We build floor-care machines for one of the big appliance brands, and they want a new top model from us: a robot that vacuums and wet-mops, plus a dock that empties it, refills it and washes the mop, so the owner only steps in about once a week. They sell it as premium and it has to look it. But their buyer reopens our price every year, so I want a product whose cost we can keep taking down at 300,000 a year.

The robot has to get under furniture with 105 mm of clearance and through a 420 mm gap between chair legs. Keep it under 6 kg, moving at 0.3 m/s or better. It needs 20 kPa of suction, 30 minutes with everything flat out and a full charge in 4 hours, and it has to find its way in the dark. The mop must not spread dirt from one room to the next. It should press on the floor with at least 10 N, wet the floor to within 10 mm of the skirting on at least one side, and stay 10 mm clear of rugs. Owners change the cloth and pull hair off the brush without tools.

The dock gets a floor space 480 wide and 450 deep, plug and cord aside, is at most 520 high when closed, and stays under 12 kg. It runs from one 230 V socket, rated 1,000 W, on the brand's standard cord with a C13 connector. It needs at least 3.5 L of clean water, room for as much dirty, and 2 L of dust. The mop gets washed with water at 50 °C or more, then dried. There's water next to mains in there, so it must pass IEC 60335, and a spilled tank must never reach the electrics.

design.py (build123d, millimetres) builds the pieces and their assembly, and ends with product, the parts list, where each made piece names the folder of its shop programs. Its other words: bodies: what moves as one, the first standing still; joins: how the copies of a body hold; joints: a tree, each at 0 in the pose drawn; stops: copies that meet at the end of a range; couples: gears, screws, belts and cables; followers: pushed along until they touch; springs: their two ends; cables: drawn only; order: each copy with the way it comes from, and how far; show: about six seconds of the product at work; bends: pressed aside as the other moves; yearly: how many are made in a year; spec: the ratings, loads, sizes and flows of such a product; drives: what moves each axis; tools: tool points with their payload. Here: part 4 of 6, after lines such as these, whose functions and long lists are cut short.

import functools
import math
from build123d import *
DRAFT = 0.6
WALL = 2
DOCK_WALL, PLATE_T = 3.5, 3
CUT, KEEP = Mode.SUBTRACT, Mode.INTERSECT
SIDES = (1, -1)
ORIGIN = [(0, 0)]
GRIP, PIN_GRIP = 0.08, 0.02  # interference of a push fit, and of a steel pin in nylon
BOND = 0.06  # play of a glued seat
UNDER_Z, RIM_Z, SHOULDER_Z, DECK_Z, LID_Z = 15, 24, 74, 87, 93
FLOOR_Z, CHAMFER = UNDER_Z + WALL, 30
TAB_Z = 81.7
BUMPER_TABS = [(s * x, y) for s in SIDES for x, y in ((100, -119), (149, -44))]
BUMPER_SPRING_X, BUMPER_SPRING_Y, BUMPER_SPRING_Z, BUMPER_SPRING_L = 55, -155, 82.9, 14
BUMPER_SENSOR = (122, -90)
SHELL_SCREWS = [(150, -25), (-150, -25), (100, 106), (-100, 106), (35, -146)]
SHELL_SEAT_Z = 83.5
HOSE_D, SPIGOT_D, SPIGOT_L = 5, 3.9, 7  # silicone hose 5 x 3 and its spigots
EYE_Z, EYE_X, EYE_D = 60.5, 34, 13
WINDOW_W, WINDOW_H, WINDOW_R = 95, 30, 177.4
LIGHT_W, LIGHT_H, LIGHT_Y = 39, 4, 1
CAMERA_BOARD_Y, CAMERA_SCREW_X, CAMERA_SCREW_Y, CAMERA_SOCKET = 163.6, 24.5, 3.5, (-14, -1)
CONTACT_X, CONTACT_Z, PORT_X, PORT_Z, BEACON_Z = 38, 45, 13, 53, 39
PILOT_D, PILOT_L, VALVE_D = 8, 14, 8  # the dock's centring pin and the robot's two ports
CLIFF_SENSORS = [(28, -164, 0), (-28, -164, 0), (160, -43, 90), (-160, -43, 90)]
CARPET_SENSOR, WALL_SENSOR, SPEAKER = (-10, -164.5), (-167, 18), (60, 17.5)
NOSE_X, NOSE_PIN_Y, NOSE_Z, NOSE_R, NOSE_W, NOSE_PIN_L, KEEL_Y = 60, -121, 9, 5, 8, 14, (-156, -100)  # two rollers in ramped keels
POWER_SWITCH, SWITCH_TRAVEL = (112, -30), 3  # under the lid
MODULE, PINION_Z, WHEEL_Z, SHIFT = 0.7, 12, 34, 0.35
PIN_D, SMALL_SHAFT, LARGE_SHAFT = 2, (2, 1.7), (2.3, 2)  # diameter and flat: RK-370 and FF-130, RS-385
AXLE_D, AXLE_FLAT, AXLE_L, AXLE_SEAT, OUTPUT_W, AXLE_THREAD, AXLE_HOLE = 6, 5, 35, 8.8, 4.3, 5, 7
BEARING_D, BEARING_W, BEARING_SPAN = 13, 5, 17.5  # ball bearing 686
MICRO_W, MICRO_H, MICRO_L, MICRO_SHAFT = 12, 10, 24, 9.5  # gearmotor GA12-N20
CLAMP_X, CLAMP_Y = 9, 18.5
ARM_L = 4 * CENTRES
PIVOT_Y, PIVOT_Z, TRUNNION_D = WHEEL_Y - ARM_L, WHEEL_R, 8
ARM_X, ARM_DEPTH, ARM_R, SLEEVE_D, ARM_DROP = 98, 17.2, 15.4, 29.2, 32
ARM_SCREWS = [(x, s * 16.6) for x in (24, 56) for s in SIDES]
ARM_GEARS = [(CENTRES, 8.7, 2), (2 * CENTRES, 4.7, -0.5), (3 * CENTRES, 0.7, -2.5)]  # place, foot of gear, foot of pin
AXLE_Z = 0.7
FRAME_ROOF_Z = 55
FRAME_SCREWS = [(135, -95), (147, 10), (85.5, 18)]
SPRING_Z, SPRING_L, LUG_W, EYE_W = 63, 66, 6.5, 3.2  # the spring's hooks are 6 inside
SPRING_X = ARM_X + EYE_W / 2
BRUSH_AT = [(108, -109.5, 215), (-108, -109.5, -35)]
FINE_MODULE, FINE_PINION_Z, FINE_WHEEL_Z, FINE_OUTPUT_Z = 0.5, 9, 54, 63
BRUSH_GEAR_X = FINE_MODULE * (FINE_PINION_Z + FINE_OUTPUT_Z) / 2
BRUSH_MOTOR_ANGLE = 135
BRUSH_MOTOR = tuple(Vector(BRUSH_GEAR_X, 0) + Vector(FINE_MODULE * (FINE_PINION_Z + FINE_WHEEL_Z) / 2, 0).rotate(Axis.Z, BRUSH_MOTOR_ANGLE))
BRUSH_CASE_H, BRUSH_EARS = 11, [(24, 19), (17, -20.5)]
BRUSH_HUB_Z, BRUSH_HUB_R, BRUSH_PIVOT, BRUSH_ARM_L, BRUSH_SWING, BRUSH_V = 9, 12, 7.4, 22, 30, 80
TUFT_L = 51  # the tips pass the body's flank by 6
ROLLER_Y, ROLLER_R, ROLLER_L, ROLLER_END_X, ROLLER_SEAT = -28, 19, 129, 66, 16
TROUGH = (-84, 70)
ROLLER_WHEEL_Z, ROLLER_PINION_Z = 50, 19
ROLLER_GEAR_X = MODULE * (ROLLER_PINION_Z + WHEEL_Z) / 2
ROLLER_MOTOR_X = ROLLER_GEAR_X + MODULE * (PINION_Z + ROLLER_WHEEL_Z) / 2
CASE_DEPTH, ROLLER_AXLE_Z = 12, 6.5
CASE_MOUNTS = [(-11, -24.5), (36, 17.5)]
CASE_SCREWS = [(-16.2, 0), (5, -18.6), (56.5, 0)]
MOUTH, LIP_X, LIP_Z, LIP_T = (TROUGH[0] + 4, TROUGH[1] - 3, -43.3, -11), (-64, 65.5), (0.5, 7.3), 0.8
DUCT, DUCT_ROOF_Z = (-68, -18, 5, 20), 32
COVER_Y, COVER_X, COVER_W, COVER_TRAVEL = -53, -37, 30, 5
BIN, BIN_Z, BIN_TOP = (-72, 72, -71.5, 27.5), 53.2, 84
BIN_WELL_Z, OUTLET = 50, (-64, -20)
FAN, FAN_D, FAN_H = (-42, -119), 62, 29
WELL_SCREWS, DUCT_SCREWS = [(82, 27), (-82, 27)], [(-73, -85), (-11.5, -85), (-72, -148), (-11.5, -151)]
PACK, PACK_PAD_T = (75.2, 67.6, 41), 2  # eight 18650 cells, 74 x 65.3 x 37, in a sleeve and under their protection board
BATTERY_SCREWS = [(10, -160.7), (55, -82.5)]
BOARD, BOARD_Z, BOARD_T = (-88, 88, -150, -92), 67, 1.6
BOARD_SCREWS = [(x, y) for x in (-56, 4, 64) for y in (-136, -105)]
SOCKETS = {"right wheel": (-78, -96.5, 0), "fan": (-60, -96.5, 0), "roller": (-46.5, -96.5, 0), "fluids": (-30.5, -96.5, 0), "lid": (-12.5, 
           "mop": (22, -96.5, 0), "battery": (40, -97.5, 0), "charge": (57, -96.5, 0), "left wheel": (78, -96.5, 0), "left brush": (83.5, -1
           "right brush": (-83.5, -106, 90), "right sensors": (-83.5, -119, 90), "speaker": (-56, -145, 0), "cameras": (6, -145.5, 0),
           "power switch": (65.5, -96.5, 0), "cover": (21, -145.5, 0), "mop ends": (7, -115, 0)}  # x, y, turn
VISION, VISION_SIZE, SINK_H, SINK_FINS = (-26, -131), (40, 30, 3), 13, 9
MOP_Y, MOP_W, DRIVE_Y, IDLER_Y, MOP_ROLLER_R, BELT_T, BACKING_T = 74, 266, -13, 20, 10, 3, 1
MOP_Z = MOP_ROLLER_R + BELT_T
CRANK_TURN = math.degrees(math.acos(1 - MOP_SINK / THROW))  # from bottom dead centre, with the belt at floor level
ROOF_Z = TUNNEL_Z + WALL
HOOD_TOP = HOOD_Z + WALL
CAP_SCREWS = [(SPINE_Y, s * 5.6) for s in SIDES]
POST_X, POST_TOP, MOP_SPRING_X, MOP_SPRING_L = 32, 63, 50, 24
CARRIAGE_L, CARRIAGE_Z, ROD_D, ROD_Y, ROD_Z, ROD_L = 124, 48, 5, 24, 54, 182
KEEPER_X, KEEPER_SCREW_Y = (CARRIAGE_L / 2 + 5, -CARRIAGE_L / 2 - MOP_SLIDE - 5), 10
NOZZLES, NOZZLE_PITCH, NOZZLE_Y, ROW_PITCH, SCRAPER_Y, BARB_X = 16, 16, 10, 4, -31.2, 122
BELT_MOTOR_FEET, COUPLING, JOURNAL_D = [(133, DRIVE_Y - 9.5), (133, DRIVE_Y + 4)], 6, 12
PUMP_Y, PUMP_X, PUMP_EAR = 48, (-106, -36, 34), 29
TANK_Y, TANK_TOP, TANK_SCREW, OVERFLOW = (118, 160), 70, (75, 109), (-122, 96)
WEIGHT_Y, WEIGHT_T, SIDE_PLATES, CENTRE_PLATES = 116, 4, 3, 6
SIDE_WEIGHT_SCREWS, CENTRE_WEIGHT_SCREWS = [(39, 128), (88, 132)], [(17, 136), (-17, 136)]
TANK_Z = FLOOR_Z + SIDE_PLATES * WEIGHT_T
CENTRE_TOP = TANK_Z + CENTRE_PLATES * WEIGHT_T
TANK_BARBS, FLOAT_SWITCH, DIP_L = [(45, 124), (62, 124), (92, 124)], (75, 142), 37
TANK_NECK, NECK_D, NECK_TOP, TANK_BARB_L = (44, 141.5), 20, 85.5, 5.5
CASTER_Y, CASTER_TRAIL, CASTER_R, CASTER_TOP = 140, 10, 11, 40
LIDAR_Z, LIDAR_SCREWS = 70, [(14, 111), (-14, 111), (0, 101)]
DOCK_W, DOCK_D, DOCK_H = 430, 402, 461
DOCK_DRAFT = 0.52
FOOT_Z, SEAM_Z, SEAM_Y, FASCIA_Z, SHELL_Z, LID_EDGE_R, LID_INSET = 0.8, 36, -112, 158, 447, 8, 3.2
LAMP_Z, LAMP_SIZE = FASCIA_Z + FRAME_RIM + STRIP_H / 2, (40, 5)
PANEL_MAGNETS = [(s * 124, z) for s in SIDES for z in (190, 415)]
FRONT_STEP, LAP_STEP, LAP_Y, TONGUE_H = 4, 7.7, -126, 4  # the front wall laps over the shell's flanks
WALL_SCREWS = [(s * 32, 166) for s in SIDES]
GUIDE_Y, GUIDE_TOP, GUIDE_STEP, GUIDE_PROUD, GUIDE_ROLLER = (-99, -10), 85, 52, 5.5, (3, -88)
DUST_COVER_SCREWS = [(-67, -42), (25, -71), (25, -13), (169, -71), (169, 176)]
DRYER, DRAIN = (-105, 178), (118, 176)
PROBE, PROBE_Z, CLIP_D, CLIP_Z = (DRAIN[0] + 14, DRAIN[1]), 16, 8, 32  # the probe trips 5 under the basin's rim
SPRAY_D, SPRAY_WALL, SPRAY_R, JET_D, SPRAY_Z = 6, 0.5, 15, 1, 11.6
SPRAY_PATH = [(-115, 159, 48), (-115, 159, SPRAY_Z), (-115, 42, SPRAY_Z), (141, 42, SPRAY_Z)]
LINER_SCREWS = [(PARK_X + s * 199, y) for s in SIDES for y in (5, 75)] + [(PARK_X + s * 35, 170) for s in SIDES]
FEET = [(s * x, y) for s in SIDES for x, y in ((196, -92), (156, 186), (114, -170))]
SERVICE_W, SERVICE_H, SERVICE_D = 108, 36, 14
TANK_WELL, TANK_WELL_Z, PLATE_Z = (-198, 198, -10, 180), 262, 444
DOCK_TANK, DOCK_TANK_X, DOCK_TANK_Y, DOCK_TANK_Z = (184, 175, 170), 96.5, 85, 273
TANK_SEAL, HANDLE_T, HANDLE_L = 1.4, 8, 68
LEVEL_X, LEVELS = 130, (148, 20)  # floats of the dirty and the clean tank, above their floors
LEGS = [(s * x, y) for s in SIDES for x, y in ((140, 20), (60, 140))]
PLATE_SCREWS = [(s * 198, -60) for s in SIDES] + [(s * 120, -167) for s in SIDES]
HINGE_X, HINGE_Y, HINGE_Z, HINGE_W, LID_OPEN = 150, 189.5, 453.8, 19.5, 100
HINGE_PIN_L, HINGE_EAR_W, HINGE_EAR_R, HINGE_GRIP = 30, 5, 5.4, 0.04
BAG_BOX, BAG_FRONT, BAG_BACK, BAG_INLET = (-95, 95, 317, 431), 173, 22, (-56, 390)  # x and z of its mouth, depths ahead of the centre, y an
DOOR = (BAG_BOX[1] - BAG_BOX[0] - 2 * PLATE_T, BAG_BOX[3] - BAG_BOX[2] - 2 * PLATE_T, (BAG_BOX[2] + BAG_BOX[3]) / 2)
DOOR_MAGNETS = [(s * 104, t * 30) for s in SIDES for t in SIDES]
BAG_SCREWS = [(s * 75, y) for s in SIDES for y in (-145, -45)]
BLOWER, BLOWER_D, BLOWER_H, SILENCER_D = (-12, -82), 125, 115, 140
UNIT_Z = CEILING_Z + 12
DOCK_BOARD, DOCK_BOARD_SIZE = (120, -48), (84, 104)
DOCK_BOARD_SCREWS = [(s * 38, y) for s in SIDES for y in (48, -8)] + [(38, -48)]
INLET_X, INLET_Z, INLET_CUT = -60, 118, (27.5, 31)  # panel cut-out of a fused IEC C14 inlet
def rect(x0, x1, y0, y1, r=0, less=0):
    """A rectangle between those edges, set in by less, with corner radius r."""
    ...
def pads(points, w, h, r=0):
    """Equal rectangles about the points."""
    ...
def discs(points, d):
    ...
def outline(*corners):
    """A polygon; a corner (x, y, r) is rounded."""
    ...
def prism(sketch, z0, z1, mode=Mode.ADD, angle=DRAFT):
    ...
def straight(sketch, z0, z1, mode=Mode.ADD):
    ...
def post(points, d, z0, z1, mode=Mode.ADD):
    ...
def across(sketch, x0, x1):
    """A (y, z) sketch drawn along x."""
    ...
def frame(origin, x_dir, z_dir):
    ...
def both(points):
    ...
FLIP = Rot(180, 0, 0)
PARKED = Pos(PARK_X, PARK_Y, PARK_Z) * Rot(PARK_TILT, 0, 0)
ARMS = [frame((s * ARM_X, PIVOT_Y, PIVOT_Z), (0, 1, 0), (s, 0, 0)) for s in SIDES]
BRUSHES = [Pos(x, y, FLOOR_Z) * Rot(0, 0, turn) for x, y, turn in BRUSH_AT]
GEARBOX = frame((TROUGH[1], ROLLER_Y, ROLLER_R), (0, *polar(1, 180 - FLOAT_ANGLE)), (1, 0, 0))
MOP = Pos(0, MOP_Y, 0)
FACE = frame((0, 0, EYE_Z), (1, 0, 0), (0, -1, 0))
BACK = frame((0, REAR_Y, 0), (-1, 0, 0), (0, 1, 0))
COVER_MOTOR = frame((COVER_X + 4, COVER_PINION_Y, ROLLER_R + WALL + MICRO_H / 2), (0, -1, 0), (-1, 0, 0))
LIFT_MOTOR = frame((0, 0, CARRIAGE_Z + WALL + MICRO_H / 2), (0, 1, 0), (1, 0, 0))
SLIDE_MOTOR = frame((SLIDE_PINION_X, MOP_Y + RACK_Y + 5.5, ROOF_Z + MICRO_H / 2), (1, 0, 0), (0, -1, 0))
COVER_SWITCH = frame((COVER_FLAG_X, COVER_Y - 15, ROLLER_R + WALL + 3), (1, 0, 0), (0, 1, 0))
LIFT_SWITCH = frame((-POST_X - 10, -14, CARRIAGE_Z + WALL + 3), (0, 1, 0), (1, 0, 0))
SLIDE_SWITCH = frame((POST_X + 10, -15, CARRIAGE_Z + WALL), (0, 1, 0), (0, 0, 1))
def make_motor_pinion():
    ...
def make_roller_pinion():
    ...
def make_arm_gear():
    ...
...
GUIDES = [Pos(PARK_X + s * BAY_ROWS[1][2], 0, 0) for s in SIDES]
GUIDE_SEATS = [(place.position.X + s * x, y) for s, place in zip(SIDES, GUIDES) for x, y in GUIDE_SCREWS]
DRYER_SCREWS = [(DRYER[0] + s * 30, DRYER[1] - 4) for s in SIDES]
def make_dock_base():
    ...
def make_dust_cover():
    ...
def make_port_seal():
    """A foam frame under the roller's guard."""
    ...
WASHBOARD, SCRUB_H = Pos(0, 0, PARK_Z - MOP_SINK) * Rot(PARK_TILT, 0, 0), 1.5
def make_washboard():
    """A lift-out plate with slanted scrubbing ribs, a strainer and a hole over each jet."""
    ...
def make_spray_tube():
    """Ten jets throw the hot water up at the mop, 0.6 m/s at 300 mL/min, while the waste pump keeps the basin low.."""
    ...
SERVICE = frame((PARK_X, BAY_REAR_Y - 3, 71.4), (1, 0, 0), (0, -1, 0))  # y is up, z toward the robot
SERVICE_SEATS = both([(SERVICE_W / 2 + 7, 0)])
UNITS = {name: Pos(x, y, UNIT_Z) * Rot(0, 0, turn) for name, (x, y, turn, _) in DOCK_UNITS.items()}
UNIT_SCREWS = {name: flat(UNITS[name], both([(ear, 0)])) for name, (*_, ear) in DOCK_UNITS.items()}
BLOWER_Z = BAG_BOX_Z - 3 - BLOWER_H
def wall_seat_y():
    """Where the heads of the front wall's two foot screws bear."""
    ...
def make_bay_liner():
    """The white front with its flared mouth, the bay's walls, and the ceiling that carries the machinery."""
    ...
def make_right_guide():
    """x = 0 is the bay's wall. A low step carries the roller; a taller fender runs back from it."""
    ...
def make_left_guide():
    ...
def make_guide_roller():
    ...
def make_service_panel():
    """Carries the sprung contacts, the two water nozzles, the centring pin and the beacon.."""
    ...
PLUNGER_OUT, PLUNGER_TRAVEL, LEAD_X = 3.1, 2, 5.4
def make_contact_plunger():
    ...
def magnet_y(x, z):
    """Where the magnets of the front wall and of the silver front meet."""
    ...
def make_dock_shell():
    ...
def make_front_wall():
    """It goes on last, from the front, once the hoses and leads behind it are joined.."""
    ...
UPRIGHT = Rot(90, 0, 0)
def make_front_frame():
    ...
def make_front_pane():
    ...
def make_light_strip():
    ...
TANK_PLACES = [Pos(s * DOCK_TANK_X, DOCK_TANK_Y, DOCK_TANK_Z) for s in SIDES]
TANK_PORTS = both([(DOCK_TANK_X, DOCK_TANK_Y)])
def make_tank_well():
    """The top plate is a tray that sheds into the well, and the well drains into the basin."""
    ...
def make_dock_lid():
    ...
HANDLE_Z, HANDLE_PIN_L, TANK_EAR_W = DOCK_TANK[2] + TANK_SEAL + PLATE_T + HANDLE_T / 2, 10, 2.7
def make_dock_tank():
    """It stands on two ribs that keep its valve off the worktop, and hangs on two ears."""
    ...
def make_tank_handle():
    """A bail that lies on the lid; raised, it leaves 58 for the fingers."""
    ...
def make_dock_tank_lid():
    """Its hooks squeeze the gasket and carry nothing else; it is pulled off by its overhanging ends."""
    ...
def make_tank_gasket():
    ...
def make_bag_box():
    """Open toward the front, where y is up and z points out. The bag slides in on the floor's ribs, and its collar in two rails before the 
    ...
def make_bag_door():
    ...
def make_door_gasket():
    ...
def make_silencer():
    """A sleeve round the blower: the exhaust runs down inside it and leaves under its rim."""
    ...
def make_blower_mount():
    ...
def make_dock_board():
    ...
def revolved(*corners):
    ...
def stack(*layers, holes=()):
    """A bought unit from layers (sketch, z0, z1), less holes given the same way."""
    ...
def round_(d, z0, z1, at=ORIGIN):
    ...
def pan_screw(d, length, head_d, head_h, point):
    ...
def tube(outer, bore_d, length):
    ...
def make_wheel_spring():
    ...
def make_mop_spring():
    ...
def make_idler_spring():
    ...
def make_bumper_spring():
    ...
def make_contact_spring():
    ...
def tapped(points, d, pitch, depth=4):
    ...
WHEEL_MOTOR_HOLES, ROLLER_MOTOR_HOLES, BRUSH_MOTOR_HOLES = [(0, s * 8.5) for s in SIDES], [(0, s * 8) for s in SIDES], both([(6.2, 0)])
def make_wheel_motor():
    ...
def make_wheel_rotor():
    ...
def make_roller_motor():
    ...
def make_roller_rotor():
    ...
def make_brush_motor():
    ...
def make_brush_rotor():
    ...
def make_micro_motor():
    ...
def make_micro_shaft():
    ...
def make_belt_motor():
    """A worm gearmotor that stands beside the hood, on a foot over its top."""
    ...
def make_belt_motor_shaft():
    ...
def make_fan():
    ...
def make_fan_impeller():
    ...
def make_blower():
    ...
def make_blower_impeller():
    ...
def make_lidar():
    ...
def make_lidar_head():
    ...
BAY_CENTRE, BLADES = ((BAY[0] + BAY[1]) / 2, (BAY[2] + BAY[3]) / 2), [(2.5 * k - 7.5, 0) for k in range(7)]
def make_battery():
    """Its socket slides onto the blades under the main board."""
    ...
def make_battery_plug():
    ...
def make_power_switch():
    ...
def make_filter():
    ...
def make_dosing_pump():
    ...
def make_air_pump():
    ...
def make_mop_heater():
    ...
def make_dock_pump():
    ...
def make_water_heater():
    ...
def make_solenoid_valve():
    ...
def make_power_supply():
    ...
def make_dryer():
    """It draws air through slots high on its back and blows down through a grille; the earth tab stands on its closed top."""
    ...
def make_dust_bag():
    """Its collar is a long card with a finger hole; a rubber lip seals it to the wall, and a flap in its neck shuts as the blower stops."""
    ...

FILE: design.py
def make_camera():
    with BuildPart() as part:
        add(stack((pads(ORIGIN, 12, 12, 1), 0, 4), round_(EYE_D - 0.4, 4, 9.8)))
        prism(discs(ORIGIN, EYE_D - 2.4), 9.8, 8.6, CUT, 62)
        add(Pos(0, 0, 5.5) * Solid.make_sphere(4.2, angle1=45))
    return part.part


def make_bristles():
    """A nylon tuft that leaves its socket along +x, droops, and fans out along the floor."""
    socket_z = BRUSH_HUB_Z + 1.85
    fan = lambda x, z, half_w: Plane.YZ.offset(x) * Pos(0, z - socket_z) * Face(Wire([Edge.make_ellipse(half_w, 0.6)]))
    with BuildPart() as part:
        add(across(discs(ORIGIN, 2), -7, 1))
        loft([Plane.YZ.offset(1) * discs(ORIGIN, 2), fan(12, 2.6, 1.8), fan(TUFT_L, 0.6, 4)], ruled=True)
    return part.part


def make_cliff_sensor():
    return stack((pads(ORIGIN, 14, 8), 0, 9), holes=[round_(4, 0, 1, both([(3, 0)]))])


def make_wall_sensor():
    return stack((pads(ORIGIN, 8, 13), 0, 26), (rect(-12.5, 0, -6.5, 6.5), 8, 26))


def make_slot_sensor():
    return stack((pads(ORIGIN, 12, 6), 0, 10), holes=[(pads(ORIGIN, 4, 7), 2.5, 10)])


def make_drop_switch():
    return stack((pads(ORIGIN, 13, 6), 0, 8), holes=[(rect(-1.55, 1.55, -1.5, 3), 3.95, 6.05)])


def make_drop_button():
    """Pressed in, as the arm holds it while the wheel is on the floor."""
    return stack((rect(-1.5, 1.5, -1, 6), 4, 6))


def make_check_valve():
    """A funnel leads the dock's nozzle to its slit."""
    return revolved((3, 1.4), (5.5, 1.4), (5.5, 0), (VALVE_D / 2, 0), (VALVE_D / 2, -WALL), (VALVE_D / 2 + 0.6, -WALL), (VALVE_D / 2 - 0.6, -4.5), (SPIGOT_D / 2, -4.5),
                    (SPIGOT_D / 2, -10), (1, -10), (1, -3), (1.45, -2.6))


def make_dock_nozzle():
    """Its tapered probe enters the robot's valve, which then squeezes the bellows behind it by 1."""
    return revolved((1, 6.8), (1.5, 6.8), (2.5, 4), (4.5, 4), (4.5, 3), (3.2, 2), (4.5, 1), (4.5, 0), (3, 0), (3, -WALL), (3.6, -WALL), (3, -4), (3, -20), (1.5, -20), (1.5, 3))


def make_duckbill_valve():
    return stack(round_(6.4, -6, 0), (pads(ORIGIN, 6, 2), -11, -6), holes=[round_(4.3, -5, 0), (pads(ORIGIN, 4, 0.6), -11, -5)])


def make_tank_valve():
    return stack(round_(20, -2, 0), round_(14, 0, 8), round_(11, -7, -2), holes=[round_(6, -7, 8)])


def make_valve_seat():
    with BuildPart() as part:
        add(stack(round_(26, 0, 2), round_(18, 2, 5.7), round_(20, -9, 0), round_(7, -20, -9), holes=[round_(11, 0.5, 5.7), round_(4, -20, 0.5)]))
        prism(discs(ORIGIN, 15), 5.7, 3.7, CUT, 45)
    return part.part


def make_level_probe():
    with BuildPart() as part:
        straight(discs(ORIGIN, 11), 0, 4)
        post(ORIGIN, CLIP_D - BOND, 0, -10)
        straight(discs(both([(2, 0)]), 1.5), PROBE_Z - CLIP_Z, -10)
    return part.part


def make_mains_inlet():
    mouth = Pos(0, -5) * outline((-12, -8), (12, -8), (12, 3), (7, 8), (-7, 8), (-12, 3))
    with BuildPart() as part:
        add(stack((pads(ORIGIN, 31, 34.5, 2), 0, 2), (pads(ORIGIN, *INLET_CUT), -18, 0), holes=[(mouth, -14, 2), (pads([(0, 10)], 24, 8, 1), 1.5, 2)]))
        for s in SIDES:  # snap-in tabs
            edge, back = INLET_CUT[1] / 2, -DOCK_WALL - 0.1
            add(across(outline((s * (edge - 0.5), back), (s * (edge + 0.8), back), (s * (edge - 0.5), back - 7)), -5, 5))
    return part.part


# ======== Where every copy sits ========
def meshing(turn, teeth, mate_teeth, toward):
    """The turn of a gear that meshes with one at that turn, and lies from it in the direction toward."""
    return toward + 180 - (0.5 - (toward - turn) * teeth / 360) * 360 / mate_teeth


def on(place, points, z, down=False):
    """Seats for screws or washers on the face z of a placed piece; down: they go in from its underside."""
    return [place * Pos(x, y, z) * (FLIP if down else Pos()) for x, y in points]


ROBOT, DOCK = PARKED, Pos()
ARM = [ROBOT * place for place in ARMS]
BRUSH = [ROBOT * place for place in BRUSHES]
BOX, HOOD, EYE, REAR = (ROBOT * place for place in (GEARBOX, MOP, FACE, BACK))
MICRO = [ROBOT * COVER_MOTOR, HOOD * LIFT_MOTOR, ROBOT * SLIDE_MOTOR]
CRANK = MICRO[1] * Rot(0, 0, CRANK_TURN)
CLAMP = [place * Pos(0, MICRO_H / 2, -CLAMP_Y) * Rot(-90, 0, 0) for place in MICRO]

ARM_TURNS = [0]
for _ in range(4):
    ARM_TURNS.insert(0, meshing(ARM_TURNS[0], WHEEL_Z, PINION_Z, 180))
ARM_GEAR = [arm * Pos(x, 0, foot) * Rot(0, 0, turn) for arm in ARM for (x, foot, _), turn in zip(ARM_GEARS, ARM_TURNS[1:])]
WHEEL_MOTOR = [arm * Pos(0, 0, ARM_DEPTH + WALL) for arm in ARM]
ROLLER_TURN = 9  # parked with two vanes astride the dust port
ROLLER_GEAR_TURN = meshing(-ROLLER_TURN, WHEEL_Z, ROLLER_PINION_Z, 0)
ROLLER_GEAR = BOX * Pos(ROLLER_GEAR_X, 0, WALL + 0.4) * Rot(0, 0, ROLLER_GEAR_TURN)
ROLLER_MOTOR = BOX * Pos(ROLLER_MOTOR_X, 0) * FLIP
ROTOR = [place * Rot(0, 0, ARM_TURNS[0]) for place in WHEEL_MOTOR] + [ROLLER_MOTOR * Rot(0, 0, -meshing(ROLLER_GEAR_TURN, ROLLER_WHEEL_Z, PINION_Z, 0))]
AXLE = [arm * Pos(ARM_L, 0, AXLE_Z) for arm in ARM] + [BOX * Pos(0, 0, ROLLER_AXLE_Z) * FLIP * Rot(0, 0, ROLLER_TURN)]
BEARING = [axle * Pos(0, 0, AXLE_SEAT + z) for axle in AXLE for z in (0, BEARING_SPAN - BEARING_W)]
WHEEL = [arm * Pos(ARM_L, 0, HUB_Z) for arm in ARM]
ROLLER = AXLE[2] * Pos(0, 0, ROLLER_AXLE_Z + TROUGH[1] - ROLLER_END_X)

NOSE_ROLLERS = [ROBOT * Pos(s * NOSE_X, NOSE_PIN_Y, NOSE_Z) * Rot(0, 90, 0) for s in SIDES]
POWER = ROBOT * Pos(*POWER_SWITCH, DECK_Z + WALL)
END_SWITCHES = [ROBOT * COVER_SWITCH, HOOD * LIFT_SWITCH, HOOD * SLIDE_SWITCH]

BRUSH_TURNS = [park - turn for park, (_, _, turn) in zip((58, 42), BRUSH_AT)]  # the arms are parked under the body
BRUSH_GEAR_TURNS = [meshing(turn, FINE_OUTPUT_Z, FINE_PINION_Z, 0) for turn in BRUSH_TURNS]
SPINDLE = [place * Rot(0, 0, turn) for place, turn in zip(BRUSH, BRUSH_TURNS)]
BRUSH_GEAR = [place * Pos(BRUSH_GEAR_X, 0, 2.3) * Rot(0, 0, turn) for place, turn in zip(BRUSH, BRUSH_GEAR_TURNS)]
BRUSH_DRIVE = [place * Pos(*BRUSH_MOTOR, BRUSH_CASE_H + WALL) for place in BRUSH]
BRUSH_ROTOR = [place * Rot(0, 0, meshing(turn, FINE_WHEEL_Z, FINE_PINION_Z, BRUSH_MOTOR_ANGLE)) for place, turn in zip(BRUSH_DRIVE, BRUSH_GEAR_TURNS)]
BRUSH_HUB = [place * Pos(0, 0, BRUSH_HUB_Z - FLOOR_Z) for place in SPINDLE]
BRUSH_ARM = [hub * Rot(0, 0, BRUSH_V) * Pos(BRUSH_PIVOT, 0) for hub in BRUSH_HUB]

MOP_AXIS = [[HOOD * frame((s * TUBE_L / 2, y, MOP_Z), (0, 1, 0), (s, 0, 0)) for s in SIDES] for y in (DRIVE_Y, IDLER_Y)]
MOP_TUBE = [ends[0] * Pos(0, 0, -TUBE_L) for ends in MOP_AXIS]
MOP_CAP = [HOOD * frame((s * CAP_X, 0, MOP_Z), (0, 1, 0), (s, 0, 0)) for s in SIDES]
IDLER_SPRINGS = [cap * Pos(IDLER_Y - IDLER_AXLE_D / 2, 0, WALL) * Rot(0, -90, 0) for cap in MOP_CAP]
WHEEL_SPRINGS = [ROBOT * Pos(s * SPRING_X, SPRING_Y, SPRING_Z) * Rot(-90, 0, 0) for s in SIDES]
DROP_SEATS = on(ROBOT, both([DROP_SWITCH]), FRAME_ROOF_Z + WALL)
BUMPER_SPRINGS = [ROBOT * Pos(s * BUMPER_SPRING_X, BUMPER_SPRING_Y, BUMPER_SPRING_Z) * Rot(-90, 0, 0) for s in SIDES]
FORK = ROBOT * Pos(0, CASTER_Y)
CASTER_WHEEL = FORK * Pos(0, CASTER_TRAIL, CASTER_R) * Rot(0, 90, 0)
LIDAR = FORK * Pos(0, 0, LIDAR_Z)
FAN_SEAT = ROBOT * Pos(*FAN, FLOOR_Z + 2)
PUMP = [ROBOT * Pos(x, PUMP_Y, TANK_TOP) for x in PUMP_X]
BIN_LID = ROBOT * Pos(0, 0, BIN_TOP)
CAMERA_BOARD = EYE * Pos(0, 0, CAMERA_BOARD_Y - BOARD_T)
PLUNGER = [SERVICE * Pos(s * CONTACT_X, 0, PLUNGER_OUT) for s in SIDES]
PLUNGER_END = -PLUNGER_OUT - 17 - PLUNGER_TRAVEL
GUIDE_ROLLERS = [place * Pos(s * GUIDE_ROLLER[0], GUIDE_ROLLER[1], GUIDE_STEP + 0.1) for s, place in zip(SIDES, GUIDES)]
BLOWER_SEAT = Pos(*BLOWER, BLOWER_Z)
HATCH = UPRIGHT * Pos(0, DOOR[2], BAG_FRONT + 2.2)
TANK_LIDS = [place * Pos(0, 0, DOCK_TANK[2] + TANK_SEAL) for place in TANK_PLACES]
HANDLES = [place * Pos(0, 0, HANDLE_Z) for place in TANK_PLACES]
HANDLE_PINS = [place * frame((s * (DOCK_TANK[0] / 2 + TANK_EAR_W), 0, 0), (0, 1, 0), (-s, 0, 0)) for place in HANDLES for s in SIDES]
# A Hall switch on the dry side of the well sees its float only while the tank is in its place, and the dirty one is not full or the clean one not empty.
LEVEL_SWITCHES = [Pos(s * LEVEL_X, TANK_WELL[2], PLATE_Z) * Rot(DRAFT, 0, 0) * Pos(0, 0, DOCK_TANK_Z + z - PLATE_Z) * UPRIGHT for s, z in zip(SIDES, LEVELS)]
TANK_FLOATS = [Pos(s * LEVEL_X, DOCK_TANK_Y - DOCK_TANK[1] / 2 + PLATE_T, DOCK_TANK_Z + DOCK_TANK[2]) * Rot(DRAFT, 0, 0) * Pos(0, 0, z - DOCK_TANK[2]) * UPRIGHT for s, z in zip(SIDES, LEVELS)]
LAMP = Pos(0, front_y(0, FRONT_STEP + lean(LAMP_Z)) + 0.5, LAMP_Z) * UPRIGHT
INLET = Pos(INLET_X, DOCK_D / 2 - lean(INLET_Z), INLET_Z) * Rot(DOCK_DRAFT - 90, 0, 0)
HINGE_PINS = [frame((s * (HINGE_X - HINGE_PIN_L / 2), HINGE_Y, HINGE_Z), (0, 1, 0), (s, 0, 0)) for s in SIDES]
BUMPER_WASHERS = on(ROBOT, BUMPER_TABS, TAB_Z - 0.2, True)
SIDE_WEIGHTS = [ROBOT * Pos(0, 0, FLOOR_Z + k * WEIGHT_T) * side for k in range(SIDE_PLATES) for side in (Pos(), Pos(0, 0, WEIGHT_T) * Rot(0, 180, 0))]
WEIGHT_WASHERS = on(ROBOT, both(SIDE_WEIGHT_SCREWS), TANK_Z) + on(ROBOT, CENTRE_WEIGHT_SCREWS, CENTRE_TOP)
FLAP = ROBOT * Pos(FLAP_X[1] + 4, DUCT[2] - 0.3, BIN_Z) * Rot(-DRAFT, 0, 0) * Pos(0, FLAP_T, 0) * UPRIGHT
MAGNETS = (on(ROBOT, SHELL_SCREWS[:4], LID_Z - WALL - 3) + [Pos(x, magnet_y(x, z) + dy, z) * UPRIGHT for dy in (0, 3) for x, z in PANEL_MAGNETS]
           + on(HATCH, DOOR_MAGNETS, -2.2) + on(HATCH, DOOR_MAGNETS, -5.2) + on(ROLLER, ORIGIN, AXLE_TIP))

SCREWS = {
    "Screw 2.2x6.5": {
        "left arm": on(ARM[0], ARM_SCREWS, -WALL, True), "right arm": on(ARM[1], ARM_SCREWS, -WALL, True),
        "gear cover": on(BOX, CASE_SCREWS, CASE_DEPTH + WALL), "gear case": on(BOX, CASE_MOUNTS, -WALL, True),
        "cover motor": on(CLAMP[0], both([(CLAMP_X, 0)]), WALL), "lift motor": on(CLAMP[1], both([(CLAMP_X, 0)]), WALL),
        "slide motor": on(CLAMP[2], both([(CLAMP_X, 0)]), WALL),
        "left cap": on(MOP_CAP[0], CAP_SCREWS, WALL), "right cap": on(MOP_CAP[1], [(x, -y) for x, y in CAP_SCREWS], WALL),
        "belt motor": on(HOOD, BELT_MOTOR_FEET, HOOD_TOP + 6 + WALL),
        "deck units": on(ROBOT, PUMP_SCREWS + both([TANK_SCREW]) + LIDAR_SCREWS, TANK_TOP + WALL),
        "main board": on(ROBOT, BOARD_SCREWS, BOARD_Z + BOARD_T), "camera": on(CAMERA_BOARD, CAMERA_SCREWS, 0, True),
        "bumper": [seat * Pos(0, 0, 0.5) for seat in BUMPER_WASHERS], "weights": [seat * Pos(0, 0, 0.5) for seat in WEIGHT_WASHERS],
        "left brush": on(BRUSH_HUB[0], ORIGIN, -1.5, True), "right brush": on(BRUSH_HUB[1], ORIGIN, -1.5, True),
        "dust cover": on(DOCK, DUST_COVER_SCREWS, 2.6, True),
        "guide rollers": [place * Pos(0, 0, 30.1) for place in GUIDE_ROLLERS],
        "right plunger": on(PLUNGER[0], ORIGIN, PLUNGER_END - 0.5, True), "left plunger": on(PLUNGER[1], ORIGIN, PLUNGER_END - 0.5, True)},
    "Screw 2.2x9.5": {"brush drives": on(ROBOT, BRUSH_SCREWS, FLOOR_Z + BRUSH_CASE_H + WALL)},
    "Screw 2.9x9.5": {
        "wheel frames": on(ROBOT, both(FRAME_SCREWS), PIVOT_Z + WALL), "bin well": on(ROBOT, WELL_SCREWS, BIN_WELL_Z + WALL),
        "keepers": on(ROBOT, KEEPER_SCREWS, ROOF_Z), "yoke": on(HOOD, POSTS, POST_TOP + 2.5),
        "battery": on(ROBOT, BATTERY_SCREWS, UNDER_Z, True), "caster": on(FORK, ORIGIN, CASTER_TOP + 1),
        "top shell": on(ROBOT, SHELL_SCREWS, SHELL_SEAT_Z + WALL),
        "guides": on(DOCK, GUIDE_SEATS, SEAM_Z - PLATE_T, True), "service panel": on(SERVICE, SERVICE_SEATS, -SERVICE_D - WALL, True),
        "dock board": on(Pos(*DOCK_BOARD), DOCK_BOARD_SCREWS, UNIT_Z + BOARD_T), "front wall": on(UPRIGHT, WALL_SCREWS, -wall_seat_y())},
    "Screw 2.9x13": {"fan duct": on(ROBOT, DUCT_SCREWS, BIN_WELL_Z + 2 * WALL)},
    "Screw 3.5x13": {
        "liner": on(DOCK, LINER_SCREWS, SEAM_Z + DOCK_WALL), "dryer": on(DOCK, DRYER_SCREWS, SEAM_Z + WALL),
        "dock units": on(DOCK, [p for points in UNIT_SCREWS.values() for p in points], UNIT_Z + WALL),
        "legs": on(DOCK, LEGS, UNIT_Z + DOCK_WALL), "plate": on(DOCK, PLATE_SCREWS, PLATE_Z + PLATE_T), "bag box": on(DOCK, BAG_SCREWS, PLATE_Z + PLATE_T)},
    "Screw M3x5": {"left motor": on(WHEEL_MOTOR[0], WHEEL_MOTOR_HOLES, -WALL, True), "right motor": on(WHEEL_MOTOR[1], WHEEL_MOTOR_HOLES, -WALL, True)},
    "Screw M2.5x5": {"left wheel": on(AXLE[0], ORIGIN, AXLE_L + 1), "right wheel": on(AXLE[1], ORIGIN, AXLE_L + 1), "roller motor": on(ROLLER_MOTOR, ROLLER_MOTOR_HOLES, -WALL, True)},
    "Screw M2x4": {"left brush motor": on(BRUSH_DRIVE[0], BRUSH_MOTOR_HOLES, -WALL, True), "right brush motor": on(BRUSH_DRIVE[1], BRUSH_MOTOR_HOLES, -WALL, True)},
}


def seats(size):
    return [seat for group in SCREWS[size].values() for seat in group]


def placed(piece, places):
    return [place * piece for place in places]


if __name__ == "__main__":
    bare_disc = lambda d, h: stack(round_(d, 0, h))
    assembly = Compound(children=[
        DOCK * make_dock_base(),  # Dock base-1
        DOCK * make_bay_liner(),  # Bay liner-1
        DOCK * make_dock_shell(),  # Dock shell-1
        DOCK * make_front_wall(),  # Front wall-1
        DOCK * make_dock_lid(),  # Dock lid-1
        UPRIGHT * make_front_frame(),  # Front frame-1
        UPRIGHT * make_front_pane(),  # Front pane-1
        UPRIGHT * make_light_strip(),  # Light strip-1
        GUIDES[0] * make_right_guide(),  # Right guide-1
        GUIDES[1] * make_left_guide(),  # Left guide-1
        *placed(make_guide_roller(), GUIDE_ROLLERS),  # Guide roller
        Pos(0, 0, 2.6) * make_dust_cover(),  # Dust cover-1
        ROBOT * Pos(0, ROLLER_Y, -0.35) * make_port_seal(),  # Port seal-1
        WASHBOARD * make_washboard(),  # Washboard-1
        DOCK * make_spray_tube(),  # Spray tube-1
        Pos(SPRAY_PATH[-1]) * Rot(0, 90, 0) * stack(round_(SPRAY_D + 1, -4, 2), holes=[round_(SPRAY_D - 0.3, -4, 0)]),  # Spray cap-1
        Pos(*PROBE, CLIP_Z) * make_level_probe(),  # Level probe-1
        SERVICE * make_service_panel(),  # Service panel-1
        *placed(make_contact_plunger(), PLUNGER),  # Contact plunger
        *placed(make_contact_spring(), on(SERVICE, both([(CONTACT_X, 0)]), -15)),  # Contact spring
        *placed(make_dock_nozzle(), on(SERVICE, both([(PORT_X, PORT_Z - CONTACT_Z)]), 0)),  # Dock nozzle
        *placed(stack(round_(8, 0, 0.6), round_(6, -7, 0)), on(SERVICE, [(0, BEACON_Z - CONTACT_Z)], 0) + on(REAR, [(0, BEACON_Z)], -0.4)),  # Infrared link
        DOCK * make_tank_well(),  # Tank well-1
        *placed(make_dock_tank(), TANK_PLACES),  # Dock tank
        *placed(revolved((0, 1.5), (7, 1.5), (7, 0), (5.8, 0), (5.8, -4), (4.6, -6), (0, -6)), on(DOCK, LEGS, TANK_WELL_Z + PLATE_T)),  # Leg plug
        *placed(stack((pads(ORIGIN, 12, 18, 2), 0, 5)), LEVEL_SWITCHES),  # Level switch
        *placed(stack((pads(ORIGIN, 18, 28, 3), -14, 0), holes=[(pads(both([(4, 0)]), 3, 20), -14, -12)]), TANK_FLOATS),  # Tank float
        *placed(make_dock_tank_lid(), TANK_LIDS),  # Dock tank lid
        *placed(make_tank_gasket(), [place * Pos(0, 0, -2) for place in TANK_LIDS]),  # Tank gasket
        *placed(make_tank_handle(), HANDLES),  # Tank handle
        *placed(shaft(4, HANDLE_PIN_L), HANDLE_PINS),  # Handle pin
        *placed(make_tank_valve(), TANK_PLACES),  # Tank valve

        *placed(make_valve_seat(), on(DOCK, TANK_PORTS, TANK_WELL_Z + PLATE_T)),  # Valve seat
        UPRIGHT * make_bag_box(),  # Bag box-1
        HATCH * make_bag_door(),  # Bag door-1
        HATCH * Pos(0, 0, -3) * make_door_gasket(),  # Door gasket-1
        UPRIGHT * make_dust_bag(),  # Dust bag-1
        BLOWER_SEAT * make_blower(),  # Blower-1
        BLOWER_SEAT * make_blower_impeller(),  # Blower impeller-1
        *placed(make_blower_mount(), [BLOWER_SEAT * Pos(0, 0, z) for z in (-3.5, BLOWER_H - 0.5)]),  # Blower mount
        UNITS["supply"] * make_power_supply(),  # Power supply-1
        *placed(make_dock_pump(), [UNITS["clean"], UNITS["waste"]]),  # Dock pump
        UNITS["heater"] * make_water_heater(),  # Water heater-1
        UNITS["valve"] * make_solenoid_valve(),  # Solenoid valve-1
        UNITS["silencer"] * make_silencer(),  # Silencer-1
        TANK_PLACES[1] * Pos(0, 0, PLATE_T) * tube(42, 14 - GRIP, 80),  # Scale inhibitor-1
        LAMP * stack((pads(ORIGIN, *LAMP_SIZE), -8, 0)),  # Status lamp-1
        Pos(*DRYER, SEAM_Z) * make_dryer(),  # Dryer-1
        Pos(*DOCK_BOARD, UNIT_Z) * make_dock_board(),  # Dock board-1
        INLET * make_mains_inlet(),  # Mains inlet-1
        *placed(shaft(4, HINGE_PIN_L), HINGE_PINS),  # Hinge pin
        *placed(revolved((0, -3), (5, -3), (6, 0), (0, 0)), on(DOCK, FEET, 3)),  # Foot
        *placed(shaft(6, 3, 0.2), MAGNETS),  # Magnet
        ROBOT * make_chassis(),  # Chassis-1
        ROBOT * make_top_shell(),  # Top shell-1
        ROBOT * make_lid(),  # Lid-1
        ROBOT * Pos(0, 0, LID_Z) * make_disc(),  # Disc-1
        ROBOT * Pos(0, 0, LID_Z) * FLIP * make_touch_board(),  # Touch board-1
        ROBOT * Pos(*POGO, DECK_Z + WALL) * stack((pads(ORIGIN, 12, 4, 1), 0, 3)),  # Pogo plug-1
        ROBOT * Pos(*POGO, DECK_Z + WALL) * stack((pads(ORIGIN, 12, 4), -4, -1), (pads(ORIGIN, 16, 4), -1, 0)),  # Pogo socket-1
        ROBOT * make_bumper(),  # Bumper-1
        *placed(make_bumper_spring(), BUMPER_SPRINGS),  # Bumper spring
        *placed(make_slot_sensor(), on(ROBOT, both([BUMPER_SENSOR]), DECK_Z, True)),  # Bumper sensor
        EYE * make_bezel(),  # Bezel-1
        EYE * make_camera_window(),  # Camera window-1
        EYE * Pos(0, LIGHT_Y, WINDOW_R - 0.4) * make_light_bar(),  # Light bar-1
        CAMERA_BOARD * make_camera_board(),  # Camera board-1
        *placed(make_camera(), on(EYE, EYES, CAMERA_BOARD_Y)),  # Camera
        REAR * make_rear_panel(),  # Rear panel-1
        *placed(make_contact(), on(REAR, both([(CONTACT_X, CONTACT_Z)]), -0.4) + PLUNGER),  # Contact
        *placed(make_check_valve(), on(REAR, both([(PORT_X, PORT_Z)]), -0.4)),  # Check valve
        ROBOT * Pos(0, 0, FLOOR_Z) * make_battery(),  # Battery-1
        ROBOT * Pos(*BAY_CENTRE, FLOOR_Z + PACK[2]) * make_battery_pad(),  # Battery pad-1
        ROBOT * Pos(*SOCKETS["battery"][:2], BOARD_Z) * make_battery_plug(),  # Battery plug-1
        ROBOT * make_battery_cover(),  # Battery cover-1
        *placed(make_nose_roller(), NOSE_ROLLERS),  # Nose roller
        *placed(shaft(PIN_D, NOSE_PIN_L, 0.2), [place * Pos(0, 0, -NOSE_PIN_L / 2) for place in NOSE_ROLLERS]),  # Nose pin
        POWER * make_power_switch(),  # Power switch-1
        POWER * Pos(-SWITCH_TRAVEL / 2, 0) * stack((pads(ORIGIN, 3, 3), -3, 1.7)),  # Power slider-1
        *placed(make_slot_sensor(), END_SWITCHES),  # End switch
        ROBOT * Pos(0, 0, BOARD_Z) * make_main_board(),  # Main board-1
        ROBOT * Pos(*VISION, BOARD_Z + BOARD_T) * stack((pads(ORIGIN, *VISION_SIZE[:2]), 0, VISION_SIZE[2])),  # Vision module-1
        ROBOT * Pos(VISION[0], VISION[1] + VISION_SIZE[1] / 2, BOARD_Z + BOARD_T + VISION_SIZE[2]) * UPRIGHT * make_heat_sink(),  # Heat sink-1
        *placed(make_cliff_sensor(), [ROBOT * Pos(x, y, FLOOR_Z) * Rot(0, 0, turn) for x, y, turn in CLIFF_SENSORS]),  # Cliff sensor
        ROBOT * Pos(*CARPET_SENSOR, FLOOR_Z) * bare_disc(12, 9),  # Carpet sensor-1
        ROBOT * Pos(*WALL_SENSOR, FLOOR_Z) * make_wall_sensor(),  # Wall sensor-1
        ROBOT * Pos(*SPEAKER, FLOOR_Z) * stack(round_(24, 0, 4), round_(14, 4, 8)),  # Speaker-1
        LIDAR * make_lidar(),  # Lidar-1
        LIDAR * make_lidar_head(),  # Lidar head-1
        ARM[0] * make_left_arm(),  # Left arm-1
        ARM[1] * make_right_arm(),  # Right arm-1
        *placed(make_arm_cover(), ARM),  # Arm cover
        *placed(make_arm_gear(), ARM_GEAR),  # Arm gear
        *placed(shaft(PIN_D, 18, 0.2), [arm * Pos(x, 0, foot) for arm in ARM for x, _, foot in ARM_GEARS]),  # Arm pin
        *placed(make_wheel_motor(), WHEEL_MOTOR),  # Wheel motor
        *placed(make_wheel_rotor(), ROTOR[:2]),  # Wheel rotor
        *placed(make_motor_pinion(), [place * Pos(0, 0, -6.5) for place in ROTOR[:2]]),  # Motor pinion
        ROTOR[2] * Pos(0, 0, -11.2) * make_roller_pinion(),  # Roller pinion-1
        *placed(make_axle(), AXLE[:2]),  # Axle
        AXLE[2] * make_roller_axle(),  # Roller axle-1
        *placed(make_output_gear(), AXLE),  # Output gear
        *placed(tube(BEARING_D, 8.3, BEARING_W), BEARING),  # Bearing outer ring
        *placed(tube(8.2, AXLE_D, BEARING_W), BEARING),  # Bearing inner ring
        *placed(make_wheel_hub(), WHEEL),  # Wheel hub
        *placed(make_tyre(), WHEEL),  # Tyre
        ROBOT * make_left_wheel_frame(),  # Left wheel frame-1
        ROBOT * make_right_wheel_frame(),  # Right wheel frame-1
        *placed(make_wheel_spring(), WHEEL_SPRINGS),  # Wheel spring
        *placed(make_drop_switch(), DROP_SEATS),  # Drop switch
        *placed(make_drop_button(), DROP_SEATS),  # Drop button
        *placed(make_brush_case(), BRUSH),  # Brush case
        *placed(make_brush_case_lid(), BRUSH),  # Brush case lid
        *placed(make_brush_spindle(), SPINDLE),  # Brush spindle
        *placed(make_brush_gear(), BRUSH_GEAR),  # Brush gear
        *placed(shaft(PIN_D, 10, 0.2), [place * Pos(BRUSH_GEAR_X, 0, 0.6) for place in BRUSH]),  # Brush pin
        *placed(make_brush_motor(), BRUSH_DRIVE),  # Brush motor
        *placed(make_brush_rotor(), BRUSH_ROTOR),  # Brush rotor
        *placed(make_brush_pinion(), [place * Pos(0, 0, -7) for place in BRUSH_ROTOR]),  # Brush pinion
        *placed(make_felt_seal(), [place * Pos(0, 0, -2.4) for place in BRUSH]),  # Felt seal
        *placed(make_brush_hub(), BRUSH_HUB),  # Brush hub
        *placed(make_brush_arm(), BRUSH_ARM),  # Brush arm
        *placed(make_brush_cap(), BRUSH_HUB),  # Brush cap
        *placed(make_bristles(), [p * Pos(BRUSH_PIVOT + BRUSH_ARM_L, 0, 1.85) for p in BRUSH_HUB] + [p * Pos(BRUSH_ARM_L, 0, 1.85) for p in BRUSH_ARM]),  # Bristles
        ROBOT * make_roller_housing(),  # Roller housing-1
        ROBOT * make_roller_guard(),  # Roller guard-1
        ROBOT * Pos(0, MOUTH[3]) * UPRIGHT * make_guard_lip(),  # Guard lip-1
        BOX * make_roller_gear_case(),  # Roller gear case-1
        BOX * make_roller_gear_cover(),  # Roller gear cover-1
        ROLLER_GEAR * make_roller_gear(),  # Roller gear-1
        BOX * Pos(ROLLER_GEAR_X, 0, -1) * shaft(PIN_D, 16, 0.2),  # Roller pin-1
        ROLLER_MOTOR * make_roller_motor(),  # Roller motor-1
        ROTOR[2] * make_roller_rotor(),  # Roller rotor-1
        ROLLER * make_roller_core(),  # Roller core-1
        ROLLER * make_roller_vanes(),  # Roller vanes-1
        ROBOT * Pos(0, COVER_Y) * UPRIGHT * make_carpet_cover(),  # Carpet cover-1
        ROBOT * make_duct_boot(),  # Duct boot-1
        *placed(make_micro_motor(), MICRO),  # Micro gearmotor
        *placed(make_micro_shaft(), [MICRO[0], CRANK, MICRO[2]]),  # Micro gearmotor shaft
        *placed(make_motor_clamp(), CLAMP),  # Motor clamp
        *placed(make_rack_pinion(), [MICRO[k] * Pos(0, 0, 1.5) for k in (0, 2)]),  # Rack pinion
        ROBOT * make_bin_well(),  # Bin well-1
        ROBOT * make_fan_duct(),  # Fan duct-1
        ROBOT * make_bin(),  # Bin-1
        BIN_LID * make_bin_lid(),  # Bin lid-1
        FLAP * make_bin_flap(),  # Bin flap-1
        ROBOT * Pos(sum(OUTLET) / 2, BIN[2] + 0.1, BIN_TOP - 14.5) * UPRIGHT * make_bin_gasket(),  # Bin gasket-1
        ROBOT * Pos(0, FILTER_Y + FILTER_T / 2, BIN_Z + 1.8) * make_filter(),  # Filter-1
        FAN_SEAT * make_fan(),  # Fan-1
        FAN_SEAT * make_fan_impeller(),  # Fan impeller-1
        *placed(make_fan_gasket(), [FAN_SEAT * Pos(0, 0, z) for z in (-3, FAN_H)]),  # Fan gasket
        FAN_SEAT * Pos(0, FAN_D / 2 + 4.5, 16) * UPRIGHT * make_exhaust_foam(),  # Exhaust foam-1
        HOOD * make_mop_hood(),  # Mop hood-1
        HOOD * Pos(0, NOZZLE_Y) * make_nozzle_bar(),  # Nozzle bar-1
        HOOD * make_scraper(),  # Scraper-1
        HOOD * make_mop_belt(),  # Mop belt-1
        HOOD * make_mop_cloth(),  # Mop cloth-1
        HOOD * make_mop_frame(),  # Mop frame-1
        MOP_CAP[0] * make_left_mop_cap(),  # Left mop cap-1
        MOP_CAP[1] * make_right_mop_cap(),  # Right mop cap-1
        *placed(make_mop_tube(), MOP_TUBE),  # Mop tube
        *placed(make_mop_tube_skin(), MOP_TUBE),  # Mop tube skin
        MOP_AXIS[0][0] * Pos(-TUBE_D / 2, 0, -DOG_DEPTH) * Rot(0, 90, 0) * shaft(PIN_D, TUBE_D, 0.2),  # Drive pin-1
        *placed(make_drive_plug(), MOP_AXIS[0]),  # Drive plug
        *placed(make_idler_plug(), MOP_AXIS[1]),  # Idler plug
        MOP_TUBE[1] * Pos(0, 0, (TUBE_L - IDLER_AXLE_L) / 2) * make_idler_axle(),  # Idler axle-1
        *placed(make_idler_spring(), IDLER_SPRINGS),  # Idler spring
        HOOD * make_belt_motor(),  # Belt motor-1
        MOP_AXIS[0][0] * make_belt_motor_shaft(),  # Belt motor shaft-1
        HOOD * make_mop_carriage(),  # Mop carriage-1
        HOOD * make_lift_yoke(),  # Lift yoke-1
        CRANK * make_lift_crank(),  # Lift crank-1
        *placed(make_mop_spring(), on(HOOD, MOP_SPRINGS, HOOD_TOP)),  # Mop spring
        *placed(make_guide_rod(), [HOOD * Pos(KEEPER_X[1] - 2, s * ROD_Y, ROD_Z) * Rot(0, 90, 0) for s in SIDES]),  # Guide rod
        *placed(make_rod_keeper(), [HOOD * Pos(x, 0) * Rot(0, 0, turn) for x, turn in zip(KEEPER_X, (0, 180))]),  # Rod keeper
        PUMP[0] * make_dosing_pump(),  # Dosing pump-1
        PUMP[1] * make_mop_heater(),  # Mop heater-1
        PUMP[2] * make_air_pump(),  # Air pump-1
        *placed(make_side_weight(), SIDE_WEIGHTS),  # Side weight
        *placed(make_centre_weight(), [ROBOT * Pos(0, 0, TANK_Z + k * WEIGHT_T) for k in range(CENTRE_PLATES)]),  # Centre weight
        ROBOT * make_dirty_tank(),  # Dirty tank-1
        ROBOT * make_clean_tank(),  # Clean tank-1
        ROBOT * Pos(0, 0, TANK_TOP) * make_dirty_tank_lid(),  # Dirty tank lid-1
        ROBOT * Pos(0, 0, TANK_TOP) * make_clean_tank_lid(),  # Clean tank lid-1
        ROBOT * Pos(*TANK_NECK, NECK_TOP) * stack(round_(NECK_D + 1, 0, 2), round_(NECK_D - 2.6, -6, 0), (pads(ORIGIN, 12, 2.4), 2, 5), holes=[round_(NECK_D - 7, -6, 0)]),  # Tank plug-1
        *placed(stack(round_(17, 0, 2), round_(14, -4, 0), round_(4, -36, -4), round_(12, -30, -18)), on(ROBOT, both([FLOAT_SWITCH]), TANK_TOP + WALL)),  # Float switch
        *placed(make_dip_tube(), on(ROBOT, both([TANK_BARBS[1]]), TANK_TOP - DIP_L)),  # Dip tube
        ROBOT * Pos(*TANK_BARBS[2], TANK_TOP) * make_duckbill_valve(),  # Duckbill valve-1
        FORK * make_caster_fork(),  # Caster fork-1
        CASTER_WHEEL * make_caster_wheel(),  # Caster wheel-1
        CASTER_WHEEL * Pos(0, 0, -10) * shaft(3, 20, 0.3),  # Caster pin-1
        FORK * Pos(0, 0, CASTER_TOP + 0.2) * tube(9, 4.3, 0.8),  # Washer M4-1
        *placed(tube(7, 3.2, 0.5), BUMPER_WASHERS + [place * Pos(0, 0, 29.6) for place in GUIDE_ROLLERS] + [on(p, ORIGIN, PLUNGER_END, True)[0] for p in PLUNGER] + WEIGHT_WASHERS),  # Washer M3
        *placed(pan_screw(2.2, 6.5, 4.2, 1.8, 1.8), seats("Screw 2.2x6.5")),  # Screw 2.2x6.5
        *placed(pan_screw(2.2, 9.5, 4.2, 1.8, 1.8), seats("Screw 2.2x9.5")),  # Screw 2.2x9.5
        *placed(pan_screw(2.9, 9.5, 5.5, 2.4, 2.3), seats("Screw 2.9x9.5")),  # Screw 2.9x9.5
        *placed(pan_screw(2.9, 13, 5.5, 2.4, 2.3), seats("Screw 2.9x13")),  # Screw 2.9x13
        *placed(pan_screw(3.5, 13, 6.6, 2.9, 2.8), seats("Screw 3.5x13")),  # Screw 3.5x13
        *placed(pan_screw(3, 5, 5.6, 2.4, 0.35), seats("Screw M3x5")),  # Screw M3x5
        *placed(pan_screw(2.5, 5, 5, 2.1, 0.3), seats("Screw M2.5x5")),  # Screw M2.5x5
        *placed(pan_screw(2, 4, 4, 1.6, 0.25), seats("Screw M2x4")),  # Screw M2x4
    ])


# ======== The product ========
def at(place, x=0, y=0, z=0):
    return [round(v, 3) for v in (place * Pos(x, y, z)).position]


def way(place, x=0, y=0, z=1):
    return [round(v, 5) for v in (place * Pos(x, y, z)).position - place.position]


def some(name, *numbers):
    return [f"{name}-{n}" for n in numbers]


def each(number, *names):
    return [f"{name}-{number}" for name in names]


def screws(*groups):
    """The copies in those groups of SCREWS."""
    return [f"{size}-{k + 1}" for size, sets in SCREWS.items() for k, group in enumerate(g for g in sets for _ in sets[g]) if group in groups]


def made(material, finish, *names, **more):
    return {name: {"folder": name.lower().replace(" ", "_"), "material": material, "finish": finish, **more} for name in names}


def unit(description, finish, threads=(), **grams):
    """A bought unit of one piece, or of a fixed and a moving one; the threads are in the first."""
    pieces = {name.replace("_", " "): {"bought": description, "finish": finish, "grams": g} for name, g in grams.items()}
    if threads:
        next(iter(pieces.values()))["threads"] = threads
    return pieces


def hinge(name, on_body, place, **more):
    return {"name": name, "type": "hinge", "on": on_body, "moves": name, "at": at(place), "axis": way(place), **more}


def slide(name, on_body, place, direction, travel, **more):
    return {"name": name, "type": "slide", "on": on_body, "moves": name, "at": at(place), "axis": way(place, *direction), "range": travel, **more}


def couple(follows, drive, ratio, *between):
    return {"follows": follows, "drive": drive, "ratio": ratio, "between": list(between)}


def drive(joint, by, rated, peak, speed):
    return {"joint": joint, "by": by, "rated": rated, "peak": peak, "speed": speed}


def spring(copy, place, data, first, second):
    return {"copy": copy, "from": [first, at(place)], "to": [second, at(place, z=data["fitted_length"])]}


def joined(how, base, *others):
    return [[other, base, how] for other in others]


def put(copies, direction=None, travel=60):
    step = {"put": [copies] if isinstance(copies, str) else copies}
    return {**step, "from": direction, "travel": travel} if direction else step


def group(name, first, *steps):
    return {"group": name, "steps": [put(first), *steps]}


def bearing(number):
    return each(number, "Bearing outer ring", "Bearing inner ring")


POM, NYLON, STEEL = "acetal (POM)", "PA6-GF30", "stainless steel 303"
WHITE, GREY, DARK, BLACK = "#f6f6f8 plastic", "#c9cbd0 plastic", "#55585e plastic", "black plastic"

PIECES = {
    **made("ABS", WHITE, "Dock lid", "Right guide", "Left guide", "Dust cover", "Service panel", "Tank well", "Dock tank lid", "Tank handle", "Bag box", "Bag door"),
    **made("ABS V0", WHITE, "Dock base", "Bay liner", "Dock shell", "Front wall", "Silencer"),
    **made("ABS", "chrome", "Front frame", "Bezel"),
    **made("PC", "#9a9ca6 plastic", "Light strip"),
    **made("PC", "aluminium", "Disc", "Front pane"),
    **made("PC", BLACK, "Camera window"),
    **made("PC", "#8f8f88 plastic", "Light bar"),
    **made("PC", DARK, "Rear panel"),
    **made("PC-ABS", WHITE, "Top shell", "Lid", "Bumper"),
    **made("PC-ABS V0", GREY, "Chassis", "Battery cover"),
    **made("ABS", GREY, "Dock tank", "Bin well", "Fan duct", "Bin", "Bin lid", "Dirty tank", "Clean tank", "Dirty tank lid", "Clean tank lid",
           "Mop hood", "Nozzle bar", "Scraper"),
    **made("ABS", DARK, "Roller housing", "Roller guard", "Roller core"),
    **made("PP", GREY, "Washboard"),
    **made(NYLON, DARK, "Left arm", "Right arm", "Arm cover", "Left wheel frame", "Right wheel frame", "Roller gear case", "Roller gear cover", "Motor clamp",
           "Mop frame", "Mop carriage", "Lift yoke", "Rod keeper", "Caster fork", "Wheel hub"),
    **made(POM, DARK, "Nose roller"),
    **made("sintered steel", "steel", "Output gear"),
    **made("PA6", GREY, "Brush case", "Brush case lid", "Brush hub", "Brush arm", "Brush cap", "Caster wheel"),
    **made(POM, WHITE, "Guide roller", "Contact plunger", "Motor pinion", "Roller pinion", "Arm gear", "Roller gear", "Rack pinion", "Brush spindle", "Brush gear", "Brush pinion",
           "Carpet cover", "Lift crank", "Left mop cap", "Right mop cap", "Drive plug", "Idler plug"),
    **made("TPE", "dark grey rubber", "Tyre", "Roller vanes", "Mop tube skin", "Dip tube"),
    **made("silicone", "grey rubber", "Duct boot", flexible=True),
    **made("foam", "dark grey foam", "Port seal", "Door gasket", "Tank gasket", "Bin gasket", "Fan gasket", "Exhaust foam", "Blower mount", "Battery pad"),
    **made("rubber EPDM", "black rubber", "Mop belt", "Bin flap", "Guard lip"),
    **made("felt", "grey felt", "Felt seal"),
    **made("fabric", "light grey fabric", "Mop cloth"),
    **made(STEEL, "stainless steel", "Idler axle", "Guide rod"),
    **made("stainless steel 430", "stainless steel", "Axle", "Roller axle"),
    **made("steel DC01", "zinc steel", "Side weight", "Centre weight"),
    **made("stainless steel 304", "stainless steel", "Mop tube", "Spray tube"),
    **made("aluminium 6063-T6", "aluminium", "Heat sink"),
    **made("spring steel", "steel", "Wheel spring", "Bumper spring"),
    **made("stainless steel 304", "stainless steel", "Mop spring", "Idler spring", "Contact spring"),
    **made("brass C260", "nickel", "Contact", set=True),
    **made("FR4", "green plastic", "Main board", "Camera board", "Touch board", "Dock board"),
    **unit("DC motor RK-370 14.4 V 6500 rpm 5 W with magnetic encoder", "steel", tapped(WHEEL_MOTOR_HOLES, 3, 0.5), Wheel_motor=55, Wheel_rotor=1),
    **unit("DC motor RS-385 14.4 V 10500 rpm 18 W", "steel", tapped(ROLLER_MOTOR_HOLES, 2.5, 0.45), Roller_motor=75, Roller_rotor=1.4),
    **unit("DC motor FF-130 14.4 V 8400 rpm 2 W", "steel", tapped(BRUSH_MOTOR_HOLES, 2, 0.4), Brush_motor=22, Brush_rotor=0.4),
    **unit("micro gear motor GA12-N20 12 V 298:1 1 W", "brass", Micro_gearmotor=9, Micro_gearmotor_shaft=1),
    **unit("worm gear motor 14.4 V 60:1 110 rpm 8 W with lip seal and 6 mm hexagon shaft", "steel", Belt_motor=72, Belt_motor_shaft=2),
    **unit("brushless fan motor 14.4 V 70 W 22 kPa with driver", BLACK, Fan=150, Fan_impeller=10),
    **unit("vacuum motor 230 V 650 W with thermal fuse", "steel", Blower=1040, Blower_impeller=60),
    **unit("time-of-flight lidar with spindle motor 5 V 1 W", BLACK, Lidar=28, Lidar_head=17),
    **unit("lithium-ion battery 4S2P 14.4 V 6400 mAh with protection, thermistor and SMBus gauge", "blue plastic", Battery=410),
    **unit("battery blade connector 7 pins, 7 A each", BLACK, Battery_plug=2),
    **unit("slide switch 30 V 0.3 A with detent", BLACK, Power_switch=1, Power_slider=0.1),
    **unit("vision processor module 10 TOPS with Wi-Fi 5 V 4 W", "steel", Vision_module=14),
    **unit("reed float switch", WHITE, Float_switch=4),
    **unit("Hall switch 3.3 V 2 mT, potted", BLACK, Level_switch=2),
    **unit("magnet float in a cage 18 x 28", WHITE, Tank_float=5),
    **unit("conductive water level sensor 3.3 V, potted", BLACK, Level_probe=3),
    **unit("LED module 24 V 0.5 W", WHITE, Status_lamp=2),
    **unit("three-way solenoid valve 24 V 5 W", BLACK, Solenoid_valve=95),
    **unit("scale inhibitor cartridge 42 x 80", WHITE, Scale_inhibitor=110),
    **unit("camera module 136 degrees 3.3 V", "#1d2b3a plastic", Camera=4),
    **unit("infrared cliff sensor 3.3 V", BLACK, Cliff_sensor=3),
    **unit("ultrasonic carpet sensor 3.3 V", BLACK, Carpet_sensor=3),
    **unit("structured-light wall sensor 3.3 V", BLACK, Wall_sensor=9),
    **unit("slotted optical switch 3.3 V", BLACK, Bumper_sensor=1),
    **unit("slotted optical switch 3.3 V with lead", BLACK, End_switch=1),
    **unit("microswitch 30 V 0.1 A", BLACK, Drop_switch=0.9, Drop_button=0.1),
    **unit("infrared transceiver 3.3 V", BLACK, Infrared_link=1),
    **unit("loudspeaker 8 ohm 1 W", BLACK, Speaker=8),
    **unit("pogo connector 4 pins, plug", BLACK, Pogo_plug=1),
    **unit("pogo connector 4 pins, socket", BLACK, Pogo_socket=1),
    **unit("peristaltic pump 12 V 2 W", WHITE, Dosing_pump=48),
    **unit("rotary vane air pump 12 V 3 W, reversing", WHITE, Air_pump=52),
    **unit("flow heater 14.4 V 20 W with thermistor and thermal fuse", BLACK, Mop_heater=40),
    **unit("poppet valve for a water tank 14 mm", GREY, Tank_valve=6),
    **unit("socket for a tank's poppet valve 20 mm", GREY, Valve_seat=6),
    **unit("pleated HEPA filter 140 x 26 x 8", "white paper", Filter=14),
    **unit("nonwoven dust bag 2.5 L with slide-in collar and self-closing flap", "white fabric", Dust_bag=35),
    **unit("power supply module 230 V to 24 V 65 W with fuse and 16.8 V 2 A lithium charger", BLACK, Power_supply=210),
    **unit("peristaltic water pump 24 V 10 W 300 mL/min", BLACK, Dock_pump=190),
    **unit("flow heater 230 V 1000 W in a PPS cradle, with thermostat and thermal fuse", "aluminium", Water_heater=260),
    **unit("PTC fan heater 230 V 60 W, insulated element in a V0 housing, with grille, earth tab and thermal fuse", BLACK, Dryer=110),
    **unit("snap-in mains inlet IEC C14 with fuse 8 A", BLACK, Mains_inlet=12),
